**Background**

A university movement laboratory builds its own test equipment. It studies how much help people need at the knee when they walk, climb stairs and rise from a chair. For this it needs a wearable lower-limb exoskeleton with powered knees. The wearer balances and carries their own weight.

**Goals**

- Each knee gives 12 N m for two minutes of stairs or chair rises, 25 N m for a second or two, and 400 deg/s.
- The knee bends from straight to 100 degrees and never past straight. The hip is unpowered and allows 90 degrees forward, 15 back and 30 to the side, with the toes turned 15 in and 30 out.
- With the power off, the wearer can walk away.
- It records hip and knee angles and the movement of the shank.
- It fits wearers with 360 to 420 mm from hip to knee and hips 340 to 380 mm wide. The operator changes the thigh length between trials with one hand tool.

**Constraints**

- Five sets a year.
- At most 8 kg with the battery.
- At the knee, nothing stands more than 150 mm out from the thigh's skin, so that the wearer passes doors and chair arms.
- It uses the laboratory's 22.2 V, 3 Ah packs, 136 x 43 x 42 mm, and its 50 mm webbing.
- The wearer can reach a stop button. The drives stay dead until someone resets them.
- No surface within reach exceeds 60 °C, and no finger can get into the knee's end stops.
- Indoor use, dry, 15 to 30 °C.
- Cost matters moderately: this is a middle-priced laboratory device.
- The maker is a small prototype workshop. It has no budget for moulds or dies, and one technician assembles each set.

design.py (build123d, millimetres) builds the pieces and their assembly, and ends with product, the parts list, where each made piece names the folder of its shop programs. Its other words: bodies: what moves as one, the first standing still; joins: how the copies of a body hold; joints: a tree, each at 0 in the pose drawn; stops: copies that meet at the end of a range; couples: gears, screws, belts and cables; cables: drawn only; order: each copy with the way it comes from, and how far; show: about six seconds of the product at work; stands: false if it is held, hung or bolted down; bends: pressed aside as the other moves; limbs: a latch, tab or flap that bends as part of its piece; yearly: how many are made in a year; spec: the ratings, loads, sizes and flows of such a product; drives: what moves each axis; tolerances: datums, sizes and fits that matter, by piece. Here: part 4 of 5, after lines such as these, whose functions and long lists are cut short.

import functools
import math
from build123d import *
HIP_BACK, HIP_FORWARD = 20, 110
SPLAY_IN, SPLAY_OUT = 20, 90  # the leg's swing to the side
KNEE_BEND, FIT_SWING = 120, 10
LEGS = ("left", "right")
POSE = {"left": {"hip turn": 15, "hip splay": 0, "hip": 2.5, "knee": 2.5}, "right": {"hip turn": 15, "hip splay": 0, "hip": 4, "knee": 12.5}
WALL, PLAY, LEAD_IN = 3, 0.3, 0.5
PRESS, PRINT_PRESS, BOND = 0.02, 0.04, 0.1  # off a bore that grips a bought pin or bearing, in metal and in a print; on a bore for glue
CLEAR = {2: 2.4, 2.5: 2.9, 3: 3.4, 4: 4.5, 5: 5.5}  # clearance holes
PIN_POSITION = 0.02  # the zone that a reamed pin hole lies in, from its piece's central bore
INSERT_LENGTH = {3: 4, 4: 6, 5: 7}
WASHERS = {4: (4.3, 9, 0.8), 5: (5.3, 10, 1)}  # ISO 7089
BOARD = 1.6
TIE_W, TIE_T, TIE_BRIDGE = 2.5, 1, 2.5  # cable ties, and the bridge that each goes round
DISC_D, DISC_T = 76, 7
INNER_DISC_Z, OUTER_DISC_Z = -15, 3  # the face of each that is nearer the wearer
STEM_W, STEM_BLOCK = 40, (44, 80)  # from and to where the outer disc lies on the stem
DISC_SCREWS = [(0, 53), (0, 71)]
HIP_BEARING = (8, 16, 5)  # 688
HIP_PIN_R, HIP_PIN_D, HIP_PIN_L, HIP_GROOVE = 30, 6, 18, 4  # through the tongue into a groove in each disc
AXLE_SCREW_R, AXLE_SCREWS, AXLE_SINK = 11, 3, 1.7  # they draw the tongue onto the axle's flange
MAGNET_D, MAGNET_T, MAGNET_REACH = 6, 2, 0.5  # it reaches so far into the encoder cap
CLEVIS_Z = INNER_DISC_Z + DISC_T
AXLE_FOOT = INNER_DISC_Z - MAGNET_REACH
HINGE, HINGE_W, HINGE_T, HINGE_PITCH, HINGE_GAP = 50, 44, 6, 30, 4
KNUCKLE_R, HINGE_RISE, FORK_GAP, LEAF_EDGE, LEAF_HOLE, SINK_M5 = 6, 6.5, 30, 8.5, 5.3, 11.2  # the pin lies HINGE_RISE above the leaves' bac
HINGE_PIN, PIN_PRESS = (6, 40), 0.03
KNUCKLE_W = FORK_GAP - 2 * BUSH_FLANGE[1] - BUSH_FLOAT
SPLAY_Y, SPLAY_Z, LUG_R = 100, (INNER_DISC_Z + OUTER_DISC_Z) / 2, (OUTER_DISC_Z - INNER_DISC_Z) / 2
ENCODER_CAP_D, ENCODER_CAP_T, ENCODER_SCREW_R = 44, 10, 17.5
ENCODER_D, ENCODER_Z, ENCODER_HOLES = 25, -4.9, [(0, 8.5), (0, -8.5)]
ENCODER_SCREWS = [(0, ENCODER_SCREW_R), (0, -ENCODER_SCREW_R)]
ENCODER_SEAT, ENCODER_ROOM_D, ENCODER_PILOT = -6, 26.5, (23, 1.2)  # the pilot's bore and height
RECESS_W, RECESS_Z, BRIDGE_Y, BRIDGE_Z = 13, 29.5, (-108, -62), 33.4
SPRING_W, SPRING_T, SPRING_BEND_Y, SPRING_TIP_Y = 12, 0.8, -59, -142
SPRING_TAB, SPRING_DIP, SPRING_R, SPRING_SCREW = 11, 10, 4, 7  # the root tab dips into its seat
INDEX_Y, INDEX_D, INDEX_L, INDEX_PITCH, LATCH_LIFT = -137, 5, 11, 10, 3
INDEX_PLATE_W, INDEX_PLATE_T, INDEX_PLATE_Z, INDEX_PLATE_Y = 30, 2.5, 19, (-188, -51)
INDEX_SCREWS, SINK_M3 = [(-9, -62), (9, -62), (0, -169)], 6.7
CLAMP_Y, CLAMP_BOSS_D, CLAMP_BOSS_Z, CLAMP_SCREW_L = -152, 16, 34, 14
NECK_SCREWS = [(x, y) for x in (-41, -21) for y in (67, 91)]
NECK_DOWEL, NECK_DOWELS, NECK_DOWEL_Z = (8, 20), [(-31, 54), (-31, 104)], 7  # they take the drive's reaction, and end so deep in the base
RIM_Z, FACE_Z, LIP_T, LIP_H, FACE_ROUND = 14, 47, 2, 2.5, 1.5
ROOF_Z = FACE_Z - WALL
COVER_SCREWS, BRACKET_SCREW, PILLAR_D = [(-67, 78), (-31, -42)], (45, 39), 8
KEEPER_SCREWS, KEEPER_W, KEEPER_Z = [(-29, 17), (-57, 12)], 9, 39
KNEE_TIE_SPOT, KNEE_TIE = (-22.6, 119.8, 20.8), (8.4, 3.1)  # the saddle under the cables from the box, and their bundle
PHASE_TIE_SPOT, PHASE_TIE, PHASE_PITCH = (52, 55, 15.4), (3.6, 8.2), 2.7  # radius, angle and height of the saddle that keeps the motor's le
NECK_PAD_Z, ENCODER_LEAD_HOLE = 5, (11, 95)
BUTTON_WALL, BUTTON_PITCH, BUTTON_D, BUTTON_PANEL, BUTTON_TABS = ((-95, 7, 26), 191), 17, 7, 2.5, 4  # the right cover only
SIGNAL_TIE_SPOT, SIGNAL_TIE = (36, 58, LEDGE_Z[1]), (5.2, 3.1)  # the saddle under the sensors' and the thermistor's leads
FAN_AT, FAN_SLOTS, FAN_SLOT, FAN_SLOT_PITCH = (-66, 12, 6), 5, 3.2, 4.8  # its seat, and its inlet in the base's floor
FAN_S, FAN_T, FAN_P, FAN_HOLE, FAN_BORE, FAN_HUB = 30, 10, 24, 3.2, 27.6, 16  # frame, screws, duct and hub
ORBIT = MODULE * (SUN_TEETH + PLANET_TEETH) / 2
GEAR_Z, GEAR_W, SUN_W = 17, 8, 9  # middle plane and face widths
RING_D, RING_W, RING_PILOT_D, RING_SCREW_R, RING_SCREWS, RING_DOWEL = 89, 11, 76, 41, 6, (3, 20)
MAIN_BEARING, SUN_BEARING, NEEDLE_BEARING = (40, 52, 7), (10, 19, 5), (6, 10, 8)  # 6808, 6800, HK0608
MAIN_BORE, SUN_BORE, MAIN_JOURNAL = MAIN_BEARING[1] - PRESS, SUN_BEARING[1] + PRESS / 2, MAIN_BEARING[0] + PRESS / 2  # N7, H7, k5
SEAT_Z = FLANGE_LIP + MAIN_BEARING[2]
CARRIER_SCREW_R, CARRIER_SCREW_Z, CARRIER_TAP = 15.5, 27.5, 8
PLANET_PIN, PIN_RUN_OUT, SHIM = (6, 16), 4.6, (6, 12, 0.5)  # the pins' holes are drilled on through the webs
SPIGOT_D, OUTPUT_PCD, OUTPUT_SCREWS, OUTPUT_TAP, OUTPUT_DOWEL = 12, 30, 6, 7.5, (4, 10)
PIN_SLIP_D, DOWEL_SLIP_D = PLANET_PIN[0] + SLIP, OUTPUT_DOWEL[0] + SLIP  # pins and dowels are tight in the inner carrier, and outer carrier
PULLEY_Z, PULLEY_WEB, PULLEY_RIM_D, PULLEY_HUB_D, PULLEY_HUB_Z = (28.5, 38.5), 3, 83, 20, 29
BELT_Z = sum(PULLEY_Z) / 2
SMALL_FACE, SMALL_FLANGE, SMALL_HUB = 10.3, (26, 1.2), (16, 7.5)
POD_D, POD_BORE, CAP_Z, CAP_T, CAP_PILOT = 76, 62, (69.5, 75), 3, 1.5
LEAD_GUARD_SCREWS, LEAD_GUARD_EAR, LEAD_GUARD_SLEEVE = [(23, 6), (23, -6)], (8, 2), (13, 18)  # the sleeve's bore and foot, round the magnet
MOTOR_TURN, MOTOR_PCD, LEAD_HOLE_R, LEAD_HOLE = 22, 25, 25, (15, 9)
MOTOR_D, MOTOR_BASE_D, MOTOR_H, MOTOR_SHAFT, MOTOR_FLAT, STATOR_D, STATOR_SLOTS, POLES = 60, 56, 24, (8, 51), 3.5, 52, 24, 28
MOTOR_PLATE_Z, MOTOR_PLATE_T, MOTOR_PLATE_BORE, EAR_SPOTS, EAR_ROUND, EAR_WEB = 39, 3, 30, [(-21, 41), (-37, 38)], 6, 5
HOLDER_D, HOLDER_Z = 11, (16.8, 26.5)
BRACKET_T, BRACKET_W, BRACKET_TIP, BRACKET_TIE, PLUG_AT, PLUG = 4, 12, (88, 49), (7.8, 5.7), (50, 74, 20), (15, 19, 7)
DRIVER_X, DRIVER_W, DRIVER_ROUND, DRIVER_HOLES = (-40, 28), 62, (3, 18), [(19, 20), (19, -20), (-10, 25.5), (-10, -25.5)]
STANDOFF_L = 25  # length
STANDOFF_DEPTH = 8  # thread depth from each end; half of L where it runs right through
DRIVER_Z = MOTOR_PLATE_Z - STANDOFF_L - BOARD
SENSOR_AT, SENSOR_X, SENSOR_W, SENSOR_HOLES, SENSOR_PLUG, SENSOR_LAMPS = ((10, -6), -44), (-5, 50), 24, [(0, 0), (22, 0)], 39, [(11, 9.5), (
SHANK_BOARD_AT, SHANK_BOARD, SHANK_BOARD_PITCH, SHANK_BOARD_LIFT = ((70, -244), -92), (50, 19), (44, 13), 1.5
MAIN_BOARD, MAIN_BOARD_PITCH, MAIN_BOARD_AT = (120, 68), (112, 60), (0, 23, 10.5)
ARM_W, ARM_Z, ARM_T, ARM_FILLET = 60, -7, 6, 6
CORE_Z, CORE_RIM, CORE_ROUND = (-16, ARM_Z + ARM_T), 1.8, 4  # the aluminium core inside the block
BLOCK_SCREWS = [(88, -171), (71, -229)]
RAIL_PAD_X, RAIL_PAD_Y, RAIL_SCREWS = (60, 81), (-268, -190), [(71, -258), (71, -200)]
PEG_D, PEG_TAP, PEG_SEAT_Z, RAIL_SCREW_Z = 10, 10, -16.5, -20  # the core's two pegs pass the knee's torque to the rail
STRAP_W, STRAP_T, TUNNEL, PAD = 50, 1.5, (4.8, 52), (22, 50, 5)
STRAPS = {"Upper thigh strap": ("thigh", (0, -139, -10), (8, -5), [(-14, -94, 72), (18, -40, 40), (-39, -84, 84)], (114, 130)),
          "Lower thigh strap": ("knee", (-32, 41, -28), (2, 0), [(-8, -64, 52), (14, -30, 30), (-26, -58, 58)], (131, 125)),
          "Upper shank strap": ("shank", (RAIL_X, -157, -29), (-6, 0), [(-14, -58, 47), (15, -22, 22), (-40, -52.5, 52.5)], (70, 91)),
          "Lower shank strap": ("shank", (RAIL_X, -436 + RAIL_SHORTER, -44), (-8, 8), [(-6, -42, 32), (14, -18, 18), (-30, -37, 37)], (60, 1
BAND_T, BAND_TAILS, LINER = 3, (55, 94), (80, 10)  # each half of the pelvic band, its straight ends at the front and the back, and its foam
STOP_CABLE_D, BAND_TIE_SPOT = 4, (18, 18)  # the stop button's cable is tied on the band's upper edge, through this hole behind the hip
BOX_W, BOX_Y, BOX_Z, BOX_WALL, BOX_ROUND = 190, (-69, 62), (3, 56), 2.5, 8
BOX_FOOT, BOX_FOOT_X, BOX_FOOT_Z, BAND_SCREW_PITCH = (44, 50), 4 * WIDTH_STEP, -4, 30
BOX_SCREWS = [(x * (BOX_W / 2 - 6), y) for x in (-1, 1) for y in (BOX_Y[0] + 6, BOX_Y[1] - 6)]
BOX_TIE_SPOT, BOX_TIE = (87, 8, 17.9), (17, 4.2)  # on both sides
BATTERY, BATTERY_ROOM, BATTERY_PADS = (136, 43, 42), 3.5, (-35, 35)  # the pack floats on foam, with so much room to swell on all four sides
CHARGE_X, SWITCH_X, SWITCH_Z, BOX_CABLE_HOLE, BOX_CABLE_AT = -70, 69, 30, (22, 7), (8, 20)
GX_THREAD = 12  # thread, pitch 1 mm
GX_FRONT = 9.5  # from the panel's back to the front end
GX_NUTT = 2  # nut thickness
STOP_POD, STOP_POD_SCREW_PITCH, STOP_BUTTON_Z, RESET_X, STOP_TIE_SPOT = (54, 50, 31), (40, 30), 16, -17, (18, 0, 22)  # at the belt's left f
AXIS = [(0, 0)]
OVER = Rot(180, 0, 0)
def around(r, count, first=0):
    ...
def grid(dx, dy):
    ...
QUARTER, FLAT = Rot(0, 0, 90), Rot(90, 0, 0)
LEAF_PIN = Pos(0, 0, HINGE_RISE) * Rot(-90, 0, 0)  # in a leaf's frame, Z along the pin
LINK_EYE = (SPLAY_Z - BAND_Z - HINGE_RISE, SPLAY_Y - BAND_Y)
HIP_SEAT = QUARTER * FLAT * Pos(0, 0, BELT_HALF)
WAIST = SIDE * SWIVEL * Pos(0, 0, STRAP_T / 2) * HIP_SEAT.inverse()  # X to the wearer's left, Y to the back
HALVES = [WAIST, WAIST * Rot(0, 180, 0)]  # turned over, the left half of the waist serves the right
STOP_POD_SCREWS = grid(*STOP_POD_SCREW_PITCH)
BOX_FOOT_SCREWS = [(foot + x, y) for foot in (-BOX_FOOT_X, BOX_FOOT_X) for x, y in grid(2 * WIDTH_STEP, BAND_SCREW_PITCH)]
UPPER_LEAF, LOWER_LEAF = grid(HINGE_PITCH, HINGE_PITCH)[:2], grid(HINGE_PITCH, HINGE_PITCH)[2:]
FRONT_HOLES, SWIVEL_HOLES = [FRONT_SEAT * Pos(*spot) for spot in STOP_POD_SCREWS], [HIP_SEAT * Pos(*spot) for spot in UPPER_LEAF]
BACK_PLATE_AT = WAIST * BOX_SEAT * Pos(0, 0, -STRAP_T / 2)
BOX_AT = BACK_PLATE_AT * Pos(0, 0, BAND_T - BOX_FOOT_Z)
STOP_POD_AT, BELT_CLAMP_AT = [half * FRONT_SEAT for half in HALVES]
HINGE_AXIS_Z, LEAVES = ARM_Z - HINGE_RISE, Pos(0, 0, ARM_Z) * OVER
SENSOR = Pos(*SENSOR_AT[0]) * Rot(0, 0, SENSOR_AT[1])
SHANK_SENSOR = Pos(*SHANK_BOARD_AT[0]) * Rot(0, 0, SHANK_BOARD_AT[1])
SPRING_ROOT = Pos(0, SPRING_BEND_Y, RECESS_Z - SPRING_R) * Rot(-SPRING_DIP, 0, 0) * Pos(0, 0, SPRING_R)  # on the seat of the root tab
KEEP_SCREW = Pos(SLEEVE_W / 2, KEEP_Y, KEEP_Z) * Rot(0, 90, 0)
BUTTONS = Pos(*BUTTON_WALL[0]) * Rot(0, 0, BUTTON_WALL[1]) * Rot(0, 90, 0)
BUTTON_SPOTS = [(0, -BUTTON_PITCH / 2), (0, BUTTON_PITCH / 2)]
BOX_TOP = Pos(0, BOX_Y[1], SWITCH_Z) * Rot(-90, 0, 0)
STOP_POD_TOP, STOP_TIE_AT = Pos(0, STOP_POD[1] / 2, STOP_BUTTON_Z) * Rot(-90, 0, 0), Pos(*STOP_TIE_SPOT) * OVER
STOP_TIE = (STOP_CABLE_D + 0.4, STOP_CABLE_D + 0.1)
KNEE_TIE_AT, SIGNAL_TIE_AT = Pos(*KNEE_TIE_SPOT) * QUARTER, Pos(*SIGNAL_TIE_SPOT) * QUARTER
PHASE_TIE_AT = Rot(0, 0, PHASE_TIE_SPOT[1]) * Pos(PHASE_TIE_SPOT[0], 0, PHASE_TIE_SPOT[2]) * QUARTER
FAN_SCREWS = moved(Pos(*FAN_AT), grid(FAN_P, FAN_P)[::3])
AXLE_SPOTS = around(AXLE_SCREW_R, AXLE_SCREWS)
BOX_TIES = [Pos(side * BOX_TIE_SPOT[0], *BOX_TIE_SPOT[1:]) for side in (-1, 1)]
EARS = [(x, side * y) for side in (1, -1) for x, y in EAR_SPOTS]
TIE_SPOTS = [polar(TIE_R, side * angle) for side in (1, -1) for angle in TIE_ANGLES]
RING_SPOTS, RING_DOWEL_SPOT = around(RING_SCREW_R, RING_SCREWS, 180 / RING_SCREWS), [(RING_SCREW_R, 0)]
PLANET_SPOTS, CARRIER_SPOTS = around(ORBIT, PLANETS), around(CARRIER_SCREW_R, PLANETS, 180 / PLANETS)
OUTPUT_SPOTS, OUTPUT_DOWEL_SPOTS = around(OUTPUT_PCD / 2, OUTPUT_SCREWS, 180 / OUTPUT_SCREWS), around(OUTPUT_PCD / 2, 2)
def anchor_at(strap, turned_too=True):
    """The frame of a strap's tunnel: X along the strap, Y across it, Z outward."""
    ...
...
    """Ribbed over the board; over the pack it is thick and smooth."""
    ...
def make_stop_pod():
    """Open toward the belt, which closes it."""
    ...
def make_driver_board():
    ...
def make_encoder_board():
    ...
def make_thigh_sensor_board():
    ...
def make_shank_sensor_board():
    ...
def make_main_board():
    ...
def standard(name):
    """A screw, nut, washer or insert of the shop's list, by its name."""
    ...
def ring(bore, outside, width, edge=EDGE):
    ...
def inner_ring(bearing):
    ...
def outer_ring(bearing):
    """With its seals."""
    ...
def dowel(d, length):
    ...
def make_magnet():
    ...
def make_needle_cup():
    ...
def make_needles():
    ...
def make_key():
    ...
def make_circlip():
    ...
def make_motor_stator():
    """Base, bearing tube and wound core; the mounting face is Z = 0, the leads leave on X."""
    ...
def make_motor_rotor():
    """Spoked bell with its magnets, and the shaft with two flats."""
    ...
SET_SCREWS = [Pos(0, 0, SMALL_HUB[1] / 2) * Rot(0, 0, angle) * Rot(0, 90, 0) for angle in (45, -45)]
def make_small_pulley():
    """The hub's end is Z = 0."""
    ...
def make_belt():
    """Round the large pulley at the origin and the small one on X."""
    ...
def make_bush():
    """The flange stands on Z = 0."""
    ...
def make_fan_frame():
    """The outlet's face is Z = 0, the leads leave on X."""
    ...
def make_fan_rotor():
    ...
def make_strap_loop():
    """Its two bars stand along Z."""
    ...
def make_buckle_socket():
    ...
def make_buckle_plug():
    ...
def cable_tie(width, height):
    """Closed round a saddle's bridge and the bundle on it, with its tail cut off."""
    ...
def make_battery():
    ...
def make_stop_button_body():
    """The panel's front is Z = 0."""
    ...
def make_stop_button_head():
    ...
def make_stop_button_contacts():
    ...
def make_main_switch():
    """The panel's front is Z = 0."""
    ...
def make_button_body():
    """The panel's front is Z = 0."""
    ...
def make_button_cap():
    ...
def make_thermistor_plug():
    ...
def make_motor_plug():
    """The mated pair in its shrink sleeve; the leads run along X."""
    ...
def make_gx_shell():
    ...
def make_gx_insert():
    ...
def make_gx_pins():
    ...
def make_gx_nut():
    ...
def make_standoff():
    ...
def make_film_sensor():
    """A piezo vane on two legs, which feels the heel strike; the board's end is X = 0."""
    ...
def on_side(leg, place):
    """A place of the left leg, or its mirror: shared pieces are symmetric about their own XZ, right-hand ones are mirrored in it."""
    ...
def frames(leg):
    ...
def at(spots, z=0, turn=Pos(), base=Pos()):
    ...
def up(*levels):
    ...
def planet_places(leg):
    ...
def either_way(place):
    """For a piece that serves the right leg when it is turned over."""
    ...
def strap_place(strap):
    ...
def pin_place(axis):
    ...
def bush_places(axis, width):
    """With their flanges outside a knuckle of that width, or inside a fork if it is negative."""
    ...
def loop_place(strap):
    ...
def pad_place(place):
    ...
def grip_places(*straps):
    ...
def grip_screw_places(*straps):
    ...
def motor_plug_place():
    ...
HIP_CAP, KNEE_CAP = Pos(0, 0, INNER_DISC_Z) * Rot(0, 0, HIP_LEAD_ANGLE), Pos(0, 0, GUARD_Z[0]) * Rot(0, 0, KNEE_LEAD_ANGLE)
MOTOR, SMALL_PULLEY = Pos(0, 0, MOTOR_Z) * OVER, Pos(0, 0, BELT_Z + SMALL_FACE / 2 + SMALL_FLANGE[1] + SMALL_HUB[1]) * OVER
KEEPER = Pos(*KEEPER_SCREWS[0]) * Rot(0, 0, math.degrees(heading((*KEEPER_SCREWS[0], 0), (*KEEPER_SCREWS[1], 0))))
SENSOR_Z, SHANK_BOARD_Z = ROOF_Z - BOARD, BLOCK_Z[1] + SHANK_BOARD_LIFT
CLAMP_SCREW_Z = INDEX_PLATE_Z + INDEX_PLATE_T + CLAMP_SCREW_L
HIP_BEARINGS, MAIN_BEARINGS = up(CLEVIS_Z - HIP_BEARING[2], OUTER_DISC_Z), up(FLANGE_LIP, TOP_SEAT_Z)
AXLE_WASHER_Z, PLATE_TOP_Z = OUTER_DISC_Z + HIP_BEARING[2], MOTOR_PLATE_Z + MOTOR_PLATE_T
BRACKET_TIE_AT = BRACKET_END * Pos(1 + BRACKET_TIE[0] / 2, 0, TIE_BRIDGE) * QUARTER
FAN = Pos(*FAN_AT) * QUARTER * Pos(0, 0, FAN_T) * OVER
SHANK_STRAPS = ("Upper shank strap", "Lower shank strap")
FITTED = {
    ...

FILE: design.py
    "Disc insert": ("hip fork", "hip", at(DISC_SCREWS, OUTER_DISC_Z)), "Disc screw": ("hip fork", "hip", at(DISC_SCREWS, OUTER_DISC_Z + DISC_T)),
    "Hip bearing outer ring": ("hip fork", "hip", HIP_BEARINGS), "Hip bearing inner ring": ("thigh", "thigh", HIP_BEARINGS),
    "Hip encoder cap": ("hip fork", "hip", [HIP_CAP]), "Hip encoder board": ("hip fork", "hip", at(AXIS, ENCODER_Z, base=HIP_CAP)),
    "Hip encoder screw": ("hip fork", "hip", at(ENCODER_HOLES, ENCODER_Z + BOARD, base=HIP_CAP)), "Hip pad": ("hip fork", "hip", at(AXIS, -ENCODER_CAP_T, OVER, HIP_CAP)),
    "Hip cap insert": ("hip fork", "hip", at(ENCODER_SCREWS, 0, OVER, HIP_CAP)), "Hip cap screw": ("hip fork", "hip", at(ENCODER_SCREWS, ENCODER_SEAT, OVER, HIP_CAP)),
    "Hip axle": ("thigh", "thigh", up(0)), "Hip magnet": ("thigh", "thigh", up(AXLE_FOOT)), "Flange screw": ("thigh", "thigh", at(AXLE_SPOTS, HIP_TONGUE[0] + AXLE_SINK, OVER)),
    "Axle washer": ("thigh", "thigh", up(AXLE_WASHER_Z)), "Axle screw": ("thigh", "thigh", up(AXLE_WASHER_Z + WASHERS[5][2])),
    "Hip stop pin": ("thigh", "thigh", at([(0, -HIP_PIN_R)], (CLEVIS_Z + OUTER_DISC_Z - HIP_PIN_L) / 2)),
    "Thigh sleeve": ("thigh", "thigh", up(0)), "Latch spring": ("thigh", "thigh", [QUARTER]), "Index pin": ("thigh", "thigh", at([(0, INDEX_Y)], RECESS_Z)),
    "Pin screw": ("thigh", "thigh", at([(0, INDEX_Y)], RECESS_Z + SPRING_T)),
    "Spring insert": ("thigh", "thigh", at([(0, SPRING_SCREW)], base=SPRING_ROOT)), "Spring screw": ("thigh", "thigh", at([(0, SPRING_SCREW)], SPRING_T, base=SPRING_ROOT)),
    "Clamp insert": ("thigh", "thigh", at([(0, CLAMP_Y)], CLAMP_BOSS_Z)), "Clamp screw": ("thigh", "thigh", at([(0, CLAMP_Y)], CLAMP_SCREW_Z)),
    "Keep insert": ("thigh", "thigh", [KEEP_SCREW]), "Keep screw": ("thigh", "thigh", [KEEP_SCREW]),
    "Upper thigh strap": ("thigh", "thigh", strap_place("Upper thigh strap")), "Upper thigh pad": ("thigh", "thigh", pad_place(anchor_at("Upper thigh strap"))),
    "Upper thigh grip plate": ("thigh", "thigh", grip_places("Upper thigh strap")), "Upper thigh grip screw": ("thigh", "thigh", grip_screw_places("Upper thigh strap")),
    "Upper thigh hook tab": ("thigh", "thigh", strap_place("Upper thigh strap")), "Lower thigh hook tab": ("knee unit", "knee", strap_place("Lower thigh strap")),
    "Neck": ("knee unit", "knee", up(0)), "Index plate": ("knee unit", "thigh", at(AXIS, INDEX_PLATE_Z, QUARTER)),
    "Index insert": ("knee unit", "thigh", at(INDEX_SCREWS, INDEX_PLATE_Z)), "Index screw": ("knee unit", "thigh", at(INDEX_SCREWS, INDEX_PLATE_Z + INDEX_PLATE_T)),
    "Neck insert": ("knee unit", "knee", at(NECK_SCREWS)), "Neck dowel": ("knee unit", "knee", at(NECK_DOWELS, NECK_DOWEL_Z - NECK_DOWEL[1])),
    "Neck washer": ("knee unit", "knee", at(NECK_SCREWS, NECK_PAD_Z)), "Neck screw": ("knee unit", "knee", at(NECK_SCREWS, NECK_PAD_Z + WASHERS[5][2])),
    "Lower thigh strap": ("knee unit", "knee", strap_place("Lower thigh strap")), "Lower thigh pad": ("knee unit", "knee", pad_place(anchor_at("Lower thigh strap"))),
    "Lower thigh grip plate": ("knee unit", "knee", grip_places("Lower thigh strap")), "Lower thigh grip screw": ("knee unit", "knee", grip_screw_places("Lower thigh strap")),
    "Knee encoder cap": ("knee unit", "knee", [KNEE_CAP]), "Knee encoder board": ("knee unit", "knee", at(AXIS, ENCODER_Z, base=KNEE_CAP)),
    "Knee encoder screw": ("knee unit", "knee", at(ENCODER_HOLES, ENCODER_Z + BOARD, base=KNEE_CAP)),
    "Knee cap insert": ("knee unit", "knee", at(ENCODER_SCREWS, 0, OVER, KNEE_CAP)), "Knee cap screw": ("knee unit", "knee", at(ENCODER_SCREWS, ENCODER_SEAT, OVER, KNEE_CAP)),
    "Knee base": ("knee unit", "knee", up(0)), "Knee cover": ("knee unit", "knee", up(0)), "Stop pad": ("knee unit", "knee", stop_pad_places()),
    "Cover insert": ("knee unit", "knee", at(COVER_SCREWS + [BRACKET_SCREW], ROOF_Z)), "Cover screw": ("knee unit", "knee", at(COVER_SCREWS, FACE_Z - 1)),
    "Lead bracket": ("knee unit", "knee", up(0)), "Bracket screw": ("knee unit", "knee", at([BRACKET_SCREW], FACE_Z + BRACKET_T)),
    "Thermistor plug": ("knee unit", "knee", at([PLUG_AT[:2]], FACE_Z + BRACKET_T - 1, Rot(0, 0, PLUG_AT[2]))),
    "Belt keeper": ("knee unit", "knee", [KEEPER]), "Keeper insert": ("knee unit", "knee", at(KEEPER_SCREWS, ROOF_Z)), "Keeper screw": ("knee unit", "knee", at(KEEPER_SCREWS, FACE_Z)),
    "Thigh sensor board": ("knee unit", "knee", at(AXIS, SENSOR_Z, base=SENSOR)), "Sensor screw": ("knee unit", "knee", at(SENSOR_HOLES, FACE_Z - 0.8, base=SENSOR)),
    "Sensor nut": ("knee unit", "knee", at(SENSOR_HOLES, SENSOR_Z, OVER, SENSOR)),
    "Knee tie": ("knee unit", "knee", [KNEE_TIE_AT]), "Phase tie": ("knee unit", "knee", [PHASE_TIE_AT]), "Bracket tie": ("knee unit", "knee", [BRACKET_TIE_AT]),
    "Motor plug": ("knee unit", "knee", [motor_plug_place()]), "Signal tie": ("knee unit", "knee", [SIGNAL_TIE_AT]),
    "Fan frame": ("knee unit", "knee", [FAN]), "Fan rotor": ("knee unit", "knee", [FAN]),
    "Fan insert": ("knee unit", "knee", at(FAN_SCREWS, FAN_AT[2])), "Fan screw": ("knee unit", "knee", at(FAN_SCREWS, FAN_AT[2] + FAN_T)),
    "Lead guard": ("knee unit", "pod", up(0)), "Guard screw": ("knee unit", "pod", at(LEAD_GUARD_SCREWS, MOTOR_PLATE_Z - LEAD_GUARD_EAR[1], OVER)), "Cap guard": ("knee unit", "pod", up(0)),
    "Driver board": ("knee unit", "pod", up(DRIVER_Z)), "Driver screw": ("knee unit", "pod", at(DRIVER_HOLES, DRIVER_Z, OVER)),
    "Standoff": ("knee unit", "pod", at(DRIVER_HOLES, DRIVER_Z + BOARD)), "Standoff screw": ("knee unit", "pod", at(DRIVER_HOLES, PLATE_TOP_Z)),
    "Motor plate": ("knee unit", "pod", up(MOTOR_PLATE_Z)), "Plate insert": ("knee unit", "pod", at(EARS, MOTOR_PLATE_Z)), "Plate screw": ("knee unit", "pod", at(EARS, PLATE_TOP_Z)),
    "Motor collar": ("knee unit", "pod", up(0)), "Motor cap": ("knee unit", "pod", up(0)), "Tie screw": ("knee unit", "pod", at(TIE_SPOTS, MOTOR_PLATE_Z, OVER)),
    "Motor stator": ("knee unit", "pod", [Rot(0, 0, MOTOR_TURN) * MOTOR]), "Motor screw": ("knee unit", "pod", at(MOTOR_SPOTS, CAP_Z[1])),
    "Motor rotor": ("rotor", "pod", [MOTOR]), "Small pulley": ("rotor", "pod", [SMALL_PULLEY]), "Set screw": ("rotor", "pod", [SMALL_PULLEY * screw * Pos(0, 0, MOTOR_FLAT + 4) for screw in SET_SCREWS]),
    "Magnet holder": ("rotor", "pod", up(0)), "Rotor magnet": ("rotor", "pod", up(HOLDER_Z[0])),
    "Belt": ("knee unit", "gear", up(BELT_Z)), "Ring gear": ("knee unit", "gear", up(GEAR_Z)), "Bearing flange": ("knee unit", "gear", [Pos(), Pos(0, 0, 2 * GEAR_Z) * OVER]),
    "Ring dowel": ("knee unit", "gear", at(RING_DOWEL_SPOT, TOP_SEAT_Z - 1 - RING_DOWEL[1])),
    "Ring insert": ("knee unit", "gear", at(RING_SPOTS, SEAT_Z)), "Ring screw": ("knee unit", "gear", at(RING_SPOTS, TOP_SEAT_Z)),
    "Main bearing outer ring": ("knee unit", "gear", MAIN_BEARINGS), "Main bearing inner ring": ("arm", "arm", MAIN_BEARINGS),
    "Sun shaft": ("sun", "sun", up(0)), "Large pulley": ("sun", "sun", up(0)), "Key": ("sun", "sun", up(0)), "Pulley spacer": ("sun", "sun", up(0)), "Circlip": ("sun", "sun", up(PULLEY_Z[1] + 0.05)),
    "Sun bearing inner ring": ("sun", "sun", up(*SUN_BEARINGS_Z)), "Sun bearing outer ring": ("arm", "arm", up(*SUN_BEARINGS_Z)),
    "Planet": ("planet", "arm", planet_places), "Needle cup": ("planet", "arm", planet_places), "Needles": ("arm", "arm", planet_places),
    "Planet pin": ("arm", "arm", at(PLANET_SPOTS, GEAR_Z - PLANET_PIN[1] / 2)),
    "Inner shim": ("arm", "arm", at(PLANET_SPOTS, CARRIER_Z[0])), "Outer shim": ("arm", "arm", at(PLANET_SPOTS, CARRIER_Z[1] - SHIM[2])),
    "Inner carrier": ("arm", "arm", up(0)), "Outer carrier": ("arm", "arm", up(0)), "Carrier screw": ("arm", "arm", at(CARRIER_SPOTS, CARRIER_SCREW_Z)), "Knee magnet": ("arm", "arm", up(SPIGOT_END_Z)),
    "Output arm": ("arm", "arm", either_way(Pos(0, 0, ARM_Z + ARM_T / 2))), "Arm screw": ("arm", "arm", at(OUTPUT_SPOTS, ARM_Z, OVER)),
    "Arm dowel": ("arm", "arm", at(OUTPUT_DOWEL_SPOTS, HUB_Z - OUTPUT_DOWEL[1] / 2)),
    "Hinge upper leaf": ("arm", "hinge", [LEAVES]), "Upper leaf screw": ("arm", "hinge", at(UPPER_LEAF, ARM_Z - HINGE_T, OVER)), "Leaf nut": ("arm", "hinge", at(UPPER_LEAF, HUB_Z)),
    "Hinge lower leaf": ("shank", "hinge", [LEAVES]), "Lower leaf screw": ("shank", "hinge", at(LOWER_LEAF, ARM_Z - HINGE_T, OVER)), "Core nut": ("shank", "hinge", at(LOWER_LEAF, CORE_Z[1])),
    "Hinge pin": ("arm", "hinge", pin_place(LEAVES * LEAF_PIN)), "Hinge bush": ("shank", "hinge", bush_places(LEAVES * LEAF_PIN, KNUCKLE_W)),
    "Connector core": ("shank", "shank", up(0)), "Connector block": ("shank", "shank", up(0)),
    "Block insert": ("shank", "shank", at(BLOCK_SCREWS, CORE_Z[1], OVER)), "Block screw": ("shank", "shank", at(BLOCK_SCREWS, ARM_Z, OVER)),
    "Shank rail": ("shank", "shank", up(0)), "Rail washer": ("shank", "shank", at(RAIL_SCREWS, RAIL_SCREW_Z, OVER)), "Rail screw": ("shank", "shank", at(RAIL_SCREWS, RAIL_SCREW_Z - WASHERS[4][2], OVER)),
    "Shank sensor board": ("shank", "shank", at(AXIS, SHANK_BOARD_Z, base=SHANK_SENSOR)), "Shank sensor screw": ("shank", "shank", at(grid(*SHANK_BOARD_PITCH), SHANK_BOARD_Z + BOARD, base=SHANK_SENSOR)),
    "Heel-strike sensor": ("shank", "shank", at([(SHANK_BOARD[0] / 2, 0)], SHANK_BOARD_Z + BOARD, base=SHANK_SENSOR)),
    "Upper shank strap": ("shank", "shank", strap_place("Upper shank strap")), "Lower shank strap": ("shank", "shank", strap_place("Lower shank strap")),
    "Upper shank hook tab": ("shank", "shank", strap_place("Upper shank strap")), "Lower shank hook tab": ("shank", "shank", strap_place("Lower shank strap")),
    "Shank grip plate": ("shank", "shank", grip_places(*SHANK_STRAPS)), "Shank grip screw": ("shank", "shank", grip_screw_places(*SHANK_STRAPS)),
    "Strap loop": ("shank", "shank", loop_place("Upper shank strap") + loop_place("Lower shank strap")),
    "Shank pad": ("shank", "shank", pad_place(anchor_at("Upper shank strap", False)) + pad_place(anchor_at("Lower shank strap", False))),
}
HANDED = ("Hip bracket", "Hip disc", "Thigh sleeve", "Neck", "Knee base", "Knee cover", "Lead bracket", "Motor cap", "Connector core", "Connector block", "Shank rail", "Cap guard")
GRIPS = ("Upper thigh", "Lower thigh", "Shank")

# Standard parts of the shop's list.
STANDARD = {"Disc screw": "ISO7380 M5x16", "Axle screw": "ISO7380 M5x12", "Axle washer": "ISO7089 M5", "Pin screw": "ISO7045 M3x6", "Spring screw": "ISO7045 M3x6", "Clamp screw": f"ISO4762 M5x{CLAMP_SCREW_L}",
            "Keep screw": "ISO7380 M4x8", "Index screw": "ISO10642 M3x8", "Neck screw": "ISO7380 M5x12", "Neck washer": "ISO7089 M5", "Hip cap screw": "ISO4762 M3x10", "Knee cap screw": "ISO4762 M3x10",
            "Hip encoder screw": "TAPPING 2.2x6.5", "Knee encoder screw": "TAPPING 2.2x6.5", "Cover screw": "ISO7380 M3x8", "Bracket screw": "ISO7380 M3x12", "Keeper screw": "ISO7380 M3x6",
            "Sensor screw": "ISO7380 M2.5x6", "Sensor nut": "ISO4032 M2.5", "Driver screw": "ISO7380 M3x6", "Standoff screw": "ISO7380 M3x8", "Plate screw": "ISO7380 M3x8", "Tie screw": "ISO7380 M3x35",
            "Motor screw": "ISO7380 M3x8", "Set screw": "ISO4026 M4x4", "Ring screw": "ISO7380 M3x22", "Carrier screw": "ISO4762 M3x12", "Arm screw": "ISO7380 M4x12",
            "Upper leaf screw": "ISO10642 M5x20", "Lower leaf screw": "ISO10642 M5x20", "Leaf nut": "ISO7040 M5", "Core nut": "ISO7040 M5", "Block screw": "ISO10642 M3x10",
            "Rail screw": "ISO4762 M4x12", "Rail washer": "ISO7089 M4", "Shank sensor screw": "TAPPING 2.2x6.5", **{f"{where} grip screw": "ISO10642 M3x8" for where in GRIPS},
            "Swivel screw": "ISO10642 M5x12", "Swivel nut": "CLINCH M5", "Flange screw": "ISO10642 M3x8", "Fan screw": "ISO7380 M3x14", "Guard screw": "ISO7380 M3x6",
            "Band screw": "ISO7380 M4x10", "Box screw": "ISO7380 M4x12", "Lid screw": "ISO7380 M3x8", "Main board screw": "ISO7380 M3x6", "Keep insert": "INSERT M4x5"}
# Heat-set inserts: their thread, and the piece that each is set in.
INSERTS = {"Disc insert": (5, "Hip bracket"), "Hip cap insert": (3, "Hip bracket"), "Spring insert": (3, "Thigh sleeve"), "Clamp insert": (5, "Thigh sleeve"),
           "Keep insert": (4, "Thigh sleeve"), "Index insert": (3, "Neck"), "Neck insert": (5, "Neck"), "Knee cap insert": (3, "Neck"), "Cover insert": (3, "Knee base"), "Plate insert": (3, "Knee base"),
           "Ring insert": (3, "Knee base"), "Fan insert": (3, "Knee base"), "Keeper insert": (3, "Belt keeper"), "Block insert": (3, "Connector block")}
WAIST_INSERTS = {"Lid insert": (3, "Control box"), "Main board insert": (3, "Control box"), "Box foot insert": (4, "Control box"), "Pod insert": (4, "Stop pod"), "Belt clamp insert": (4, "Belt clamp")}
STANDARD = {**{name: f"INSERT M{m}x{INSERT_LENGTH[m]}" for name, (m, _) in {**INSERTS, **WAIST_INSERTS}.items()}, **STANDARD}


def places(piece, leg):
    _, frame, local = FITTED[piece]
    return [on_side(leg, frames(leg)[frame] * place) for place in (local(leg) if callable(local) else local)]


def fitted(piece, shape=None):
    """All copies of a piece, the left leg's first."""
    shape = shape or standard(STANDARD[piece])
    return [place * shape for leg in LEGS for place in places(piece, leg)]


def one(piece, leg):
    return places(piece, leg)[0]


STOP_BUTTON, MAIN_SWITCH, CHARGE_SOCKET = STOP_POD_AT * STOP_POD_TOP, BOX_AT * BOX_TOP * Pos(SWITCH_X, 0), BOX_AT * BOX_TOP * Pos(CHARGE_X, 0, -BOX_WALL)
BUTTON_PLACES = [on_side("right", place) for place in at(BUTTON_SPOTS, base=frames("right")["knee"] * BUTTONS)] + [STOP_POD_AT * Pos(RESET_X, 0, STOP_POD[2])]
BUCKLE_AT = WAIST * Pos(0, BUCKLE_Y)
BAND_TIE_Y = BAND_TIE_SPOT[1] + CLEAR[4] / 2 - 0.4 + TIE_BRIDGE
BAND_TIE = (STOP_CABLE_D, STRAP_W / 2 + STOP_CABLE_D - BAND_TIE_Y)
BAND_TIE_AT = WAIST * HIP_SEAT * Pos(BAND_TIE_SPOT[0], BAND_TIE_Y, (STOP_CABLE_D - STRAP_T) / 2 - BAND_T) * FLAT.inverse()
# Two on the lid, two on the floor, and one on each long wall of the bay.
BATTERY_PAD_PLACES = [*[Pos(x, BATTERY_Y, z) * QUARTER for z in (BAY_TOP - PAD[2], BOX_FLOOR) for x in BATTERY_PADS],
                      *[Pos(0, y, BATTERY_Z + BATTERY[2] / 2) * Rot(tilt, 0, 0) * QUARTER for y, tilt in zip(BAY_Y, (-90, 90))]]

if __name__ == "__main__":
    assembly = Compound(children=[
        *[half * make_waist_belt() for half in HALVES],  # Waist belt
        *[half * make_pelvic_band() for half in HALVES],  # Pelvic band
        *[half * make_band_liner() for half in HALVES],  # Band liner
        *[half * place * Pos(0, 0, -STRAP_T / 2 - BAND_T) * OVER * standard(STANDARD["Band screw"]) for half in HALVES for place in FRONT_HOLES],  # Band screw
        BACK_PLATE_AT * make_back_plate(),  # Back plate-1
        *[place * standard(STANDARD["Box screw"]) for place in at(BOX_FOOT_SCREWS, -BAND_T, OVER, BACK_PLATE_AT)],  # Box screw
        BAND_TIE_AT * cable_tie(*BAND_TIE),  # Band tie-1
        BELT_CLAMP_AT * make_belt_clamp(),  # Belt clamp-1
        *[place * standard(STANDARD["Belt clamp insert"]) for place in at(STOP_POD_SCREWS, STRAP_T / 2, OVER, BELT_CLAMP_AT)],  # Belt clamp insert
        BUCKLE_AT * make_buckle_socket(),  # Buckle socket-1
        BUCKLE_AT * make_buckle_plug(),  # Buckle plug-1
        BOX_AT * make_control_box(),  # Control box-1
        BOX_AT * make_box_lid(),  # Box lid-1
        *[place * standard(STANDARD["Lid insert"]) for place in at(BOX_SCREWS, BOX_Z[1], base=BOX_AT)],  # Lid insert
        *[place * standard(STANDARD["Lid screw"]) for place in at(BOX_SCREWS, BOX_Z[1] + BOX_WALL, base=BOX_AT)],  # Lid screw
        *[place * standard(STANDARD["Box foot insert"]) for place in at(BOX_FOOT_SCREWS, BOX_FOOT_Z, OVER, BOX_AT)],  # Box foot insert
        BOX_AT * Pos(0, BATTERY_Y, BATTERY_Z) * make_battery(),  # Battery-1
        *[BOX_AT * place * make_pad() for place in BATTERY_PAD_PLACES],  # Battery pad
        BOX_AT * Pos(*MAIN_BOARD_AT) * make_main_board(),  # Main board-1
        *[place * standard(STANDARD["Main board screw"]) for place in at(MAIN_SPOTS, MAIN_BOARD_AT[2] + BOARD, base=BOX_AT)],  # Main board screw
        *[place * standard(STANDARD["Main board insert"]) for place in at(MAIN_SPOTS, MAIN_BOARD_AT[2], base=BOX_AT)],  # Main board insert
        *[BOX_AT * place * cable_tie(*BOX_TIE) for place in BOX_TIES],  # Box tie
        CHARGE_SOCKET * make_gx_shell(),  # Charge socket-1
        CHARGE_SOCKET * make_gx_insert(),  # Charge socket core-1
        CHARGE_SOCKET * make_gx_pins(),  # Charge socket pins-1
        CHARGE_SOCKET * Pos(0, 0, BOX_WALL - 2) * make_gx_nut(),  # Charge socket nut-1
        STOP_POD_AT * make_stop_pod(),  # Stop pod-1
        *[place * standard(STANDARD["Pod insert"]) for place in at(STOP_POD_SCREWS, STRAP_T / 2, OVER, STOP_POD_AT)],  # Pod insert
        STOP_POD_AT * STOP_TIE_AT * cable_tie(*STOP_TIE),  # Pod tie-1
        STOP_BUTTON * make_stop_button_body(),  # Stop button body-1
        STOP_BUTTON * make_stop_button_head(),  # Stop button head-1
        STOP_BUTTON * Pos(0, 0, -BOX_WALL - 4) * ring(16, 20, 4),  # Stop button nut-1
        STOP_BUTTON * make_stop_button_contacts(),  # Stop button contacts-1
        MAIN_SWITCH * make_main_switch(),  # Main switch-1
        *[place * make_button_body() for place in BUTTON_PLACES],  # Button body
        *[place * Pos(0, 0, -BUTTON_PANEL - 2) * ring(BUTTON_D, 10, 2) for place in BUTTON_PLACES],  # Button nut
        BUTTON_PLACES[0] * make_button_cap(),  # Blue button-1
        BUTTON_PLACES[1] * make_button_cap(),  # Yellow button-1
        BUTTON_PLACES[2] * make_button_cap(),  # Reset button-1
        one("Hip bracket", "left") * make_hip_bracket_left(),  # Hip bracket left-1

        one("Hip bracket", "right") * make_hip_bracket_right(),  # Hip bracket right-1
        one("Hip disc", "left") * make_hip_disc_left(),  # Hip disc left-1
        one("Hip disc", "right") * make_hip_disc_right(),  # Hip disc right-1
        *fitted("Swivel leaf", make_hinge_upper_leaf()),  # Swivel leaf
        *fitted("Swivel screw"),  # Swivel screw
        *fitted("Swivel nut"),  # Swivel nut
        *fitted("Swivel pin", dowel(*HINGE_PIN)),  # Swivel pin
        *fitted("Swivel bush", make_bush()),  # Swivel bush
        *fitted("Hip link", make_hip_link()),  # Hip link
        *fitted("Splay pin", dowel(*HINGE_PIN)),  # Splay pin
        *fitted("Splay bush", make_bush()),  # Splay bush
        *fitted("Disc insert"),  # Disc insert
        *fitted("Disc screw"),  # Disc screw
        *fitted("Hip bearing outer ring", outer_ring(HIP_BEARING)),  # Hip bearing outer ring
        *fitted("Hip bearing inner ring", inner_ring(HIP_BEARING)),  # Hip bearing inner ring
        *fitted("Hip encoder cap", make_encoder_cap()),  # Hip encoder cap
        *fitted("Hip encoder board", make_encoder_board()),  # Hip encoder board
        *fitted("Hip encoder screw"),  # Hip encoder screw
        *fitted("Hip cap insert"),  # Hip cap insert
        *fitted("Hip cap screw"),  # Hip cap screw
        *fitted("Hip pad", make_hip_pad()),  # Hip pad
        *fitted("Hip axle", make_hip_axle()),  # Hip axle
        *fitted("Flange screw"),  # Flange screw
        *fitted("Hip magnet", make_magnet()),  # Hip magnet
        *fitted("Axle washer"),  # Axle washer
        *fitted("Axle screw"),  # Axle screw
        *fitted("Hip stop pin", dowel(HIP_PIN_D, HIP_PIN_L)),  # Hip stop pin
        one("Thigh sleeve", "left") * make_thigh_sleeve_left(),  # Thigh sleeve left-1
        one("Thigh sleeve", "right") * make_thigh_sleeve_right(),  # Thigh sleeve right-1
        *fitted("Latch spring", make_latch_spring()),  # Latch spring
        *fitted("Index pin", make_index_pin()),  # Index pin
        *fitted("Pin screw"),  # Pin screw
        *fitted("Spring insert"),  # Spring insert
        *fitted("Spring screw"),  # Spring screw
        *fitted("Clamp insert"),  # Clamp insert
        *fitted("Clamp screw"),  # Clamp screw
        *fitted("Keep insert"),  # Keep insert
        *fitted("Keep screw"),  # Keep screw
        *fitted("Upper thigh strap", make_upper_thigh_strap()),  # Upper thigh strap
        *fitted("Upper thigh hook tab", make_upper_thigh_hook_tab()),  # Upper thigh hook tab
        *fitted("Upper thigh grip plate", make_grip_plate()),  # Upper thigh grip plate
        *fitted("Upper thigh grip screw"),  # Upper thigh grip screw
        *fitted("Upper thigh pad", make_pad()),  # Upper thigh pad
        one("Neck", "left") * make_neck_left(),  # Neck left-1
        one("Neck", "right") * make_neck_right(),  # Neck right-1
        *fitted("Index plate", make_index_plate()),  # Index plate
        *fitted("Index insert"),  # Index insert
        *fitted("Index screw"),  # Index screw
        *fitted("Neck insert"),  # Neck insert
        *fitted("Neck dowel", dowel(*NECK_DOWEL)),  # Neck dowel
        *fitted("Neck washer"),  # Neck washer
        *fitted("Neck screw"),  # Neck screw
        *fitted("Lower thigh strap", make_lower_thigh_strap()),  # Lower thigh strap
        *fitted("Lower thigh hook tab", make_lower_thigh_hook_tab()),  # Lower thigh hook tab
        *fitted("Lower thigh grip plate", make_grip_plate()),  # Lower thigh grip plate
        *fitted("Lower thigh grip screw"),  # Lower thigh grip screw
        *fitted("Lower thigh pad", make_pad()),  # Lower thigh pad
        *fitted("Knee encoder cap", make_encoder_cap()),  # Knee encoder cap
        *fitted("Knee encoder board", make_encoder_board()),  # Knee encoder board
        *fitted("Knee encoder screw"),  # Knee encoder screw
        *fitted("Knee cap insert"),  # Knee cap insert
        *fitted("Knee cap screw"),  # Knee cap screw
        one("Knee base", "left") * make_knee_base_left(),  # Knee base left-1
        one("Knee base", "right") * make_knee_base_right(),  # Knee base right-1
        one("Knee cover", "left") * make_knee_cover_left(),  # Knee cover left-1
        one("Knee cover", "right") * make_knee_cover_right(),  # Knee cover right-1
        *fitted("Stop pad", make_stop_pad()),  # Stop pad
        *fitted("Fan frame", make_fan_frame()),  # Fan frame
        *fitted("Fan rotor", make_fan_rotor()),  # Fan rotor
        *fitted("Fan insert"),  # Fan insert
        *fitted("Fan screw"),  # Fan screw
        *fitted("Cover insert"),  # Cover insert
        *fitted("Cover screw"),  # Cover screw
        one("Lead bracket", "left") * make_lead_bracket_left(),  # Lead bracket left-1
        one("Lead bracket", "right") * make_lead_bracket_right(),  # Lead bracket right-1
        *fitted("Bracket screw"),  # Bracket screw
        *fitted("Thermistor plug", make_thermistor_plug()),  # Thermistor plug
        *fitted("Belt keeper", make_belt_keeper()),  # Belt keeper
        *fitted("Keeper insert"),  # Keeper insert
        *fitted("Keeper screw"),  # Keeper screw
        *fitted("Thigh sensor board", make_thigh_sensor_board()),  # Thigh sensor board
        *fitted("Sensor screw"),  # Sensor screw
        *fitted("Sensor nut"),  # Sensor nut
        *fitted("Driver board", make_driver_board()),  # Driver board
        *fitted("Driver screw"),  # Driver screw
        *fitted("Standoff", make_standoff()),  # Standoff
        *fitted("Standoff screw"),  # Standoff screw
        *fitted("Knee tie", cable_tie(*KNEE_TIE)),  # Knee tie
        *fitted("Phase tie", cable_tie(*PHASE_TIE)),  # Phase tie
        *fitted("Signal tie", cable_tie(*SIGNAL_TIE)),  # Signal tie
        *fitted("Bracket tie", cable_tie(*BRACKET_TIE)),  # Bracket tie
        *fitted("Motor plug", make_motor_plug()),  # Motor plug
        *fitted("Motor plate", make_motor_plate()),  # Motor plate
        *fitted("Plate insert"),  # Plate insert
        *fitted("Plate screw"),  # Plate screw
        *fitted("Lead guard", make_lead_guard()),  # Lead guard
        *fitted("Guard screw"),  # Guard screw
        *fitted("Motor collar", make_motor_collar()),  # Motor collar
        one("Motor cap", "left") * make_motor_cap_left(),  # Motor cap left-1
        one("Motor cap", "right") * make_motor_cap_right(),  # Motor cap right-1
        one("Cap guard", "left") * make_cap_guard_left(),  # Cap guard left-1
        one("Cap guard", "right") * make_cap_guard_right(),  # Cap guard right-1
        *fitted("Tie screw"),  # Tie screw
        *fitted("Motor stator", make_motor_stator()),  # Motor stator
        *fitted("Motor screw"),  # Motor screw
        *fitted("Motor rotor", make_motor_rotor()),  # Motor rotor
        *fitted("Small pulley", make_small_pulley()),  # Small pulley
        *fitted("Set screw"),  # Set screw
        *fitted("Magnet holder", make_magnet_holder()),  # Magnet holder
        *fitted("Rotor magnet", make_magnet()),  # Rotor magnet
        *fitted("Belt", make_belt()),  # Belt
        *fitted("Ring gear", make_ring_gear()),  # Ring gear
        *fitted("Bearing flange", make_bearing_flange()),  # Bearing flange
        *fitted("Ring dowel", dowel(*RING_DOWEL)),  # Ring dowel
        *fitted("Ring insert"),  # Ring insert
        *fitted("Ring screw"),  # Ring screw
        *fitted("Main bearing outer ring", outer_ring(MAIN_BEARING)),  # Main bearing outer ring
        *fitted("Main bearing inner ring", inner_ring(MAIN_BEARING)),  # Main bearing inner ring
        *fitted("Sun shaft", make_sun_shaft()),  # Sun shaft
        *fitted("Large pulley", make_large_pulley()),  # Large pulley
        *fitted("Key", make_key()),  # Key
        *fitted("Pulley spacer", make_pulley_spacer()),  # Pulley spacer
        *fitted("Circlip", make_circlip()),  # Circlip
        *fitted("Sun bearing inner ring", inner_ring(SUN_BEARING)),  # Sun bearing inner ring
        *fitted("Sun bearing outer ring", outer_ring(SUN_BEARING)),  # Sun bearing outer ring
        *fitted("Planet", make_planet()),  # Planet
        *fitted("Needle cup", make_needle_cup()),  # Needle cup
        *fitted("Needles", make_needles()),  # Needles
        *fitted("Planet pin", dowel(*PLANET_PIN)),  # Planet pin
        *fitted("Inner shim", ring(*SHIM)),  # Inner shim
        *fitted("Outer shim", ring(*SHIM)),  # Outer shim
        *fitted("Inner carrier", make_inner_carrier()),  # Inner carrier
        *fitted("Outer carrier", make_outer_carrier()),  # Outer carrier
        *fitted("Carrier screw"),  # Carrier screw
        *fitted("Knee magnet", make_magnet()),  # Knee magnet
        *fitted("Output arm", make_output_arm()),  # Output arm
        *fitted("Arm screw"),  # Arm screw
        *fitted("Arm dowel", dowel(*OUTPUT_DOWEL)),  # Arm dowel
        *fitted("Hinge upper leaf", make_hinge_upper_leaf()),  # Hinge upper leaf
        *fitted("Upper leaf screw"),  # Upper leaf screw
        *fitted("Leaf nut"),  # Leaf nut
        *fitted("Hinge lower leaf", make_hinge_lower_leaf()),  # Hinge lower leaf
        *fitted("Hinge bush", make_bush()),  # Hinge bush
        *fitted("Hinge pin", dowel(*HINGE_PIN)),  # Hinge pin
        *fitted("Lower leaf screw"),  # Lower leaf screw
        *fitted("Core nut"),  # Core nut
        one("Connector core", "left") * make_connector_core_left(),  # Connector core left-1
        one("Connector core", "right") * make_connector_core_right(),  # Connector core right-1
        one("Connector block", "left") * make_connector_block_left(),  # Connector block left-1
        one("Connector block", "right") * make_connector_block_right(),  # Connector block right-1
        *fitted("Block insert"),  # Block insert
        *fitted("Block screw"),  # Block screw
        one("Shank rail", "left") * make_shank_rail_left(),  # Shank rail left-1
        one("Shank rail", "right") * make_shank_rail_right(),  # Shank rail right-1
        *fitted("Rail washer"),  # Rail washer
        *fitted("Rail screw"),  # Rail screw
        *fitted("Shank sensor board", make_shank_sensor_board()),  # Shank sensor board
        *fitted("Shank sensor screw"),  # Shank sensor screw
        *fitted("Heel-strike sensor", make_film_sensor()),  # Heel-strike sensor
        *fitted("Upper shank strap", make_upper_shank_strap()),  # Upper shank strap
        *fitted("Upper shank hook tab", make_upper_shank_hook_tab()),  # Upper shank hook tab
        *fitted("Lower shank strap", make_lower_shank_strap()),  # Lower shank strap
        *fitted("Lower shank hook tab", make_lower_shank_hook_tab()),  # Lower shank hook tab
        *fitted("Shank grip plate", make_grip_plate()),  # Shank grip plate
        *fitted("Shank grip screw"),  # Shank grip screw
        *fitted("Strap loop", make_strap_loop()),  # Strap loop
        *fitted("Shank pad", make_pad()),  # Shank pad
    ])

# ================================================================ the product
PRINT, WEBBING, FOAM, GREEN = ("PA12", "#a6a8ab plastic"), ("fabric", "#1d1e21 fabric"), ("foam", "#222326 foam"), ("FR4", "green plastic")
LIGHT_ALLOY, HARD_ALLOY, GEAR_STEEL = ("aluminium 6061-T6", "aluminium"), ("aluminium 7075-T6", "aluminium"), ("case-hardening steel 16MnCr5", "steel")
STAINLESS, SHEET_ALLOY = ("stainless steel 304", "stainless steel"), ("aluminium 5052-H32", "aluminium")
MADE = {**{f"{piece} {leg}": {"Motor cap": LIGHT_ALLOY, "Connector core": HARD_ALLOY}.get(piece, PRINT) for piece in HANDED for leg in LEGS},
        **dict.fromkeys(["Hip encoder cap", "Knee encoder cap", "Belt keeper", "Motor collar", "Control box", "Box lid", "Stop pod"], PRINT),
        **dict.fromkeys([*STRAPS, "Waist belt"], WEBBING), "Pelvic band": SHEET_ALLOY, "Band liner": FOAM,
        **dict.fromkeys([f"{where} pad" for where in (*GRIPS, "Battery")], FOAM), **dict.fromkeys([f"{where} grip plate" for where in GRIPS], STAINLESS),
        **dict.fromkeys(["Hip encoder board", "Knee encoder board", "Driver board", "Thigh sensor board", "Main board"], GREEN), "Shank sensor board": ("FR4", "black plastic"),
        **dict.fromkeys(["Motor plate", "Output arm", "Magnet holder", "Pulley spacer"], LIGHT_ALLOY),
        **dict.fromkeys(["Bearing flange", "Inner carrier", "Outer carrier", "Large pulley"], HARD_ALLOY),
        "Sun shaft": GEAR_STEEL, "Planet": GEAR_STEEL, "Ring gear": ("alloy steel 42CrMo4", "steel"), "Hip axle": ("stainless steel 303", "stainless steel"),
        "Latch spring": ("spring steel", "blackened steel"), "Index pin": ("brass C360", "brass"), "Index plate": STAINLESS, "Stop pad": ("rubber NBR", "black rubber"),
        **dict.fromkeys(["Hinge upper leaf", "Hinge lower leaf", "Swivel leaf", "Hip link"], (HARD_ALLOY[0], "black anodised aluminium")),
        **dict.fromkeys(TABS.values(), ("fabric", "#2a292d fabric")), "Back plate": SHEET_ALLOY, "Belt clamp": PRINT, "Lead guard": PRINT, "Hip pad": FOAM}
SHARED = {**{f"{where} pad": "pad" for where in (*GRIPS, "Battery")}, **{f"{where} grip plate": "grip_plate" for where in GRIPS},
          **{f"{joint} encoder {what}": f"encoder_{what}" for joint in ("Hip", "Knee") for what in ("cap", "board")}, "Swivel leaf": "hinge_upper_leaf"}


def tapped(d, pitch, spots, z0, z1, place=Pos(), male=False):
    return [{"male": male, "d": d, "pitch": pitch, "from": list((place * Pos(x, y, z0)).position), "to": list((place * Pos(x, y, z1)).position)} for x, y in spots]


def unit(name, **parts):
    """The parts of one bought unit: each with its material, finish and grams."""
    return {part.replace("_", " "): {"bought": name, "material": material, "finish": finish, "grams": grams} for part, (material, finish, grams) in parts.items()}


def hardened_pin(d, length, fit="m6"):
    return {"bought": f"hardened dowel pin {d} {fit} x {length}, steel" + ", ISO 8734" * (fit == "m6"), "material": "hardened steel, 60 HRC", "finish": "ground steel"}


BOUGHT = {**{piece: {"bought": name} for piece, name in STANDARD.items()},
          **{f"{where} bearing {side} ring": {"bought": name} for where, name in (("Hip", "BEARING 688"), ("Sun", "BEARING 6800")) for side in ("inner", "outer")},
          **unit("thin section ball bearing 6808-2RS, 40 x 52 x 7, sealed, 3.4 kN", Main_bearing_outer_ring=("bearing steel", "ground steel", 19), Main_bearing_inner_ring=("bearing steel", "ground steel", 14)),
          **unit("needle roller bearing HK0608, 6 x 10 x 8, greased", Needle_cup=("case-hardened sheet steel", "bright steel", 1.2), Needles=("bearing steel", "bright steel", 1)),
          **unit("flat brushless outrunner motor 6010 with thermistor, 24 V 140 W, 0.67 N m rated at 7 A, 2 N m peak, 2000 rpm", Motor_stator=("steel", "black steel", 104), Motor_rotor=("steel", "black steel", 70)),
          **unit("axial fan 30 x 30 x 10, ball bearing, 24 V 1.5 W, 12 to 27.6 V, two leads", Fan_frame=("pbt, glass-filled", "black plastic", 5.2), Fan_rotor=("pbt, glass-filled", "black plastic", 3.6)),
          **{f"{where} bush": {"bought": "flanged composite bush 6 x 8 x 8, flange 12", "material": "mild steel strip with sintered bronze and PTFE lining", "finish": "tin-plated steel", "grams": 1.8}
             for where in ("Hinge", "Swivel", "Splay")},
          **{f"{where} pin": hardened_pin(*HINGE_PIN, "h6") for where in ("Hinge", "Swivel", "Splay")},
          **unit("timing pulley HTD 3M, 24 teeth, 9 mm belt, bore 8", Small_pulley=("aluminium 6061", "aluminium", 14)),
          **unit("timing belt HTD 3M, 9 wide, endless, 369 long, 123 teeth", Belt=("rubber", "black rubber", 8)),
          **unit("parallel key DIN6885 A 3 x 3 x 8, steel C45", Key=("steel C45", "bright steel", 0.5)),
          **unit("shaft circlip DIN 471 10 x 1, groove 9.6 x 1.1", Circlip=("spring steel", "blackened steel", 0.4)),
          **unit("shim ring 6 x 12 x 0.5, steel, DIN 988", Inner_shim=("steel", "steel", 0.3), Outer_shim=("steel", "steel", 0.3)),
          **unit("welded wire loop for 50 mm webbing, stainless", Strap_loop=("stainless steel 304", "stainless steel", 8)),
          **unit("belt buckle for 50 mm webbing, side release, with a ladder lock in each half, acetal", Buckle_socket=("pom", "black plastic", 12), Buckle_plug=("pom", "black plastic", 11)),
          **unit("lithium polymer battery pack 6S 22.2 V 3 Ah 40 A, with protection and balancing board and thermistor, XT60 plug", Battery=("lithium polymer cells", "blue plastic", 430)),
          **unit("emergency stop switch for a 16 mm hole, 30 mm mushroom, latching, 2 NC, 24 V 3 A", Stop_button_body=("pa6", "black plastic", 5), Stop_button_head=("pa6", "red plastic", 6),
                 Stop_button_nut=("pa6", "grey plastic", 1.5), Stop_button_contacts=("pa6", "grey plastic", 5)),
          **unit("round rocker switch, hole 23, on-off, 16 A 250 V", Main_switch=("pa6", "black plastic", 8.5)),
          **unit("miniature push button 7 mm, momentary, 24 V 0.5 A", Button_body=("pa6", "black plastic", 2), Button_nut=("brass", "nickel", 0.6),
                 Blue_button=("abs", "#1673c4 plastic", 0.3), Yellow_button=("abs", "#e8cf1a plastic", 0.3), Reset_button=("abs", "#1673c4 plastic", 0.3)),
          **unit("GX aviation connector, 12 mm panel socket, 2 pins, 125 V, 5 A", Charge_socket=("zinc alloy, nickel plated", "nickel", 5.2), Charge_socket_core=("phenolic", "black plastic", 0.6),
                 Charge_socket_pins=("brass, silver plated", "brass", 0.2), Charge_socket_nut=("brass, nickel plated", "nickel", 1)),
          **unit("MR30 plug and socket, 3 poles, 15 A, 30 A peak", Motor_plug=("pa6", "black plastic", 3)),
          **unit("hexagon standoff M3 x 25, female-female, 5.5 across flats, brass", Standoff=("brass", "brass", 4.8)),
          **unit("wire-to-wire plug and socket, 2 way, 2.5 mm pitch, 3 A", Thermistor_plug=("pa6", "white plastic", 1.5)),
          **unit("cable tie 2.5 x 100, nylon, 80 N", **dict.fromkeys(("Knee tie", "Phase tie", "Signal tie", "Bracket tie", "Pod tie", "Band tie"), ("pa6", "black plastic", 0.2))),
          **unit("cable tie 2.5 x 160, nylon, 80 N", Box_tie=("pa6", "black plastic", 0.2)),
          **{f"{where} magnet": {"bought": f"diametric disc magnet {MAGNET_D} x {MAGNET_T} for angle sensors, samarium cobalt, 250 C", "material": "samarium cobalt", "finish": "nickel", "grams": 0.5}
             for where in ("Hip", "Knee", "Rotor")},
          "Heel-strike sensor": {"bought": "piezo film vibration sensor 14 x 13, two solder legs", "material": "PET", "finish": "#9b7f72 plastic", "grams": 0.4},
          "Hip stop pin": hardened_pin(HIP_PIN_D, HIP_PIN_L), "Neck dowel": hardened_pin(*NECK_DOWEL), "Planet pin": hardened_pin(*PLANET_PIN, "h6"),
          "Ring dowel": hardened_pin(*RING_DOWEL), "Arm dowel": hardened_pin(*OUTPUT_DOWEL)}
THREADS = {"Motor stator": tapped(3, 0.5, around(MOTOR_PCD / 2, 4), 0, 4),
           "Small pulley": [thread for screw in SET_SCREWS for thread in tapped(4, 0.7, AXIS, MOTOR_SHAFT[0] / 2, SMALL_HUB[0] / 2, screw)],
           "Stop button body": tapped(16, 1, AXIS, -9.5, -0.5, male=True), "Stop button nut": tapped(16, 1, AXIS, 0, 4),
           "Standoff": tapped(3, 0.5, AXIS, 0, STANDOFF_DEPTH) + tapped(3, 0.5, AXIS, STANDOFF_L, STANDOFF_L - STANDOFF_DEPTH),
           "Charge socket": tapped(GX_THREAD, 1, AXIS, 0, GX_FRONT, male=True), "Charge socket nut": tapped(GX_THREAD, 1, AXIS, 2, 2 + GX_NUTT),
           "Button body": tapped(BUTTON_D, 0.75, AXIS, -7, -0.5, male=True), "Button nut": tapped(BUTTON_D, 0.75, AXIS, 0, 2)}
PIECES = {**{piece: {"folder": SHARED.get(piece, piece.lower().replace(" ", "_")), "material": material, "finish": finish} for piece, (material, finish) in MADE.items()}, **BOUGHT}
for piece, threads in THREADS.items():
    PIECES[piece]["threads"] = threads
for piece in (*STRAPS, *TABS.values(), "Waist belt", "Belt", "Latch spring", "Circlip", "Knee tie", "Phase tie", "Signal tie", "Bracket tie", "Box tie", "Pod tie", "Band tie"):
    PIECES[piece]["flexible"] = True
for piece in STANDARD:
    if piece.endswith(("screw", "nut", "washer")):
        PIECES[piece]["finish"] = "brass" if piece in ("Pin screw", "Spring screw") else "zinc steel"


def pinned_face(face, bore, *rows):
    """Its datums are the face that seats and the central bore. A row: a size of pin hole, its spots, and a height within it."""
    return {"general": "ISO 2768-mK", "datums": [face, bore],
            "features": [{"at": [round(x, 3), round(y, 3), z], "d": d, "size": "H7", "position": PIN_POSITION} for d, spots, z in rows for x, y in spots]}


CARRIER_JOINT, SUN_SEATS = [-ORBIT, 0, CARRIER_Z[1]], [[SUN_BORE / 2, 0, z + SUN_BEARING[2] / 2] for z in SUN_BEARINGS_Z]
TOLERANCES = {"Inner carrier": pinned_face(CARRIER_JOINT, SUN_SEATS[0], (PLANET_PIN[0] - PIN_PRESS, PLANET_SPOTS, CARRIER_Z[0] - PIN_DEPTH / 2),
                                           (OUTPUT_DOWEL[0] - PRESS, OUTPUT_DOWEL_SPOTS, HUB_Z + OUTPUT_DOWEL[1] / 4)),
              "Outer carrier": pinned_face(CARRIER_JOINT, SUN_SEATS[1], (PIN_SLIP_D, PLANET_SPOTS, CARRIER_Z[1] + PIN_DEPTH / 2)),
              "Output arm": pinned_face([SPIGOT_D / 2 + WALL, 0, ARM_T / 2], [SPIGOT_D / 2, 0, 0], (DOWEL_SLIP_D, OUTPUT_DOWEL_SPOTS, 0)),
              **{piece: {"features": [{"at": [0, 0, z], "d": RING_D, "size": size}]}  # where the buttresses meet the flange's rim
                 for piece, z, size in (("Bearing flange", RING_Z[0] - 1, "h8"), *[(f"Knee base {leg}", RING_Z[1] + 1, "H9") for leg in LEGS])}}


def copies(piece, leg):
    if piece in HANDED:
        return [f"{piece} {leg}-1"]
    count = len(places(piece, leg))
    return [f"{piece}-{LEGS.index(leg) * count + k + 1}" for k in range(count)]


def numbered(piece, count):
    return [f"{piece}-{k + 1}" for k in range(count)]


def point(leg, frame, *xyz):
    return [round(v, 4) for v in on_side(leg, frames(leg)[frame] * Pos(*xyz)).position]


def toward(leg, frame, *xyz):
    return [round(b - a, 4) for a, b in zip(point(leg, frame, 0, 0, 0), point(leg, frame, *xyz))]


def hinge(leg, name, on, moves, frame, spot=(0, 0, 0), axis=(0, 0, 1), **more):
    """The mirrored leg turns about the opposite axis, so that both legs share their signs."""
    hand = 1 if leg == "left" else -1
    return {"name": f"{leg} {name}", "type": "hinge", "on": on if on == "waist" else f"{leg} {on}", "moves": f"{leg} {moves}",
            "at": point(leg, frame, *spot), "axis": toward(leg, frame, *[hand * v for v in axis]), **more}


def leg_bodies(leg):
    bodies = {}
    for piece, (link, _, _) in FITTED.items():
        for k, copy in enumerate(copies(piece, leg)):
            body = f"{leg} {link} {k + 1}" if link == "planet" else f"{leg} {link}"
            if link != "waist":
                bodies.setdefault(body, []).append(copy)
    if leg == "right":
        bodies["right knee unit"] += [*numbered("Button body", 2), *numbered("Button nut", 2), "Blue button-1", "Yellow button-1"]
    return bodies


def lug_meets(z):
    """How far the hip link turns until a lug of the bracket meets a face so far above the band."""
    lug = Vector(STEM_W / 2, LINK_EYE[0] - LUG_R)
    return round(math.degrees(math.atan2(lug.Y, lug.X) + math.asin((HINGE_RISE - z) / lug.length)), 1)


def travel(leg, joint):
    low, high = {"hip turn": (-lug_meets(HINGE_T), lug_meets(0)), "hip splay": (-SPLAY_IN, SPLAY_OUT), "hip": (-HIP_BACK, HIP_FORWARD), "knee": (0, KNEE_BEND)}[joint]
    return [low - POSE[leg][joint], high - POSE[leg][joint]]


def pair(leg, a, b):
    return [copies(a, leg)[0], copies(b, leg)[0]]
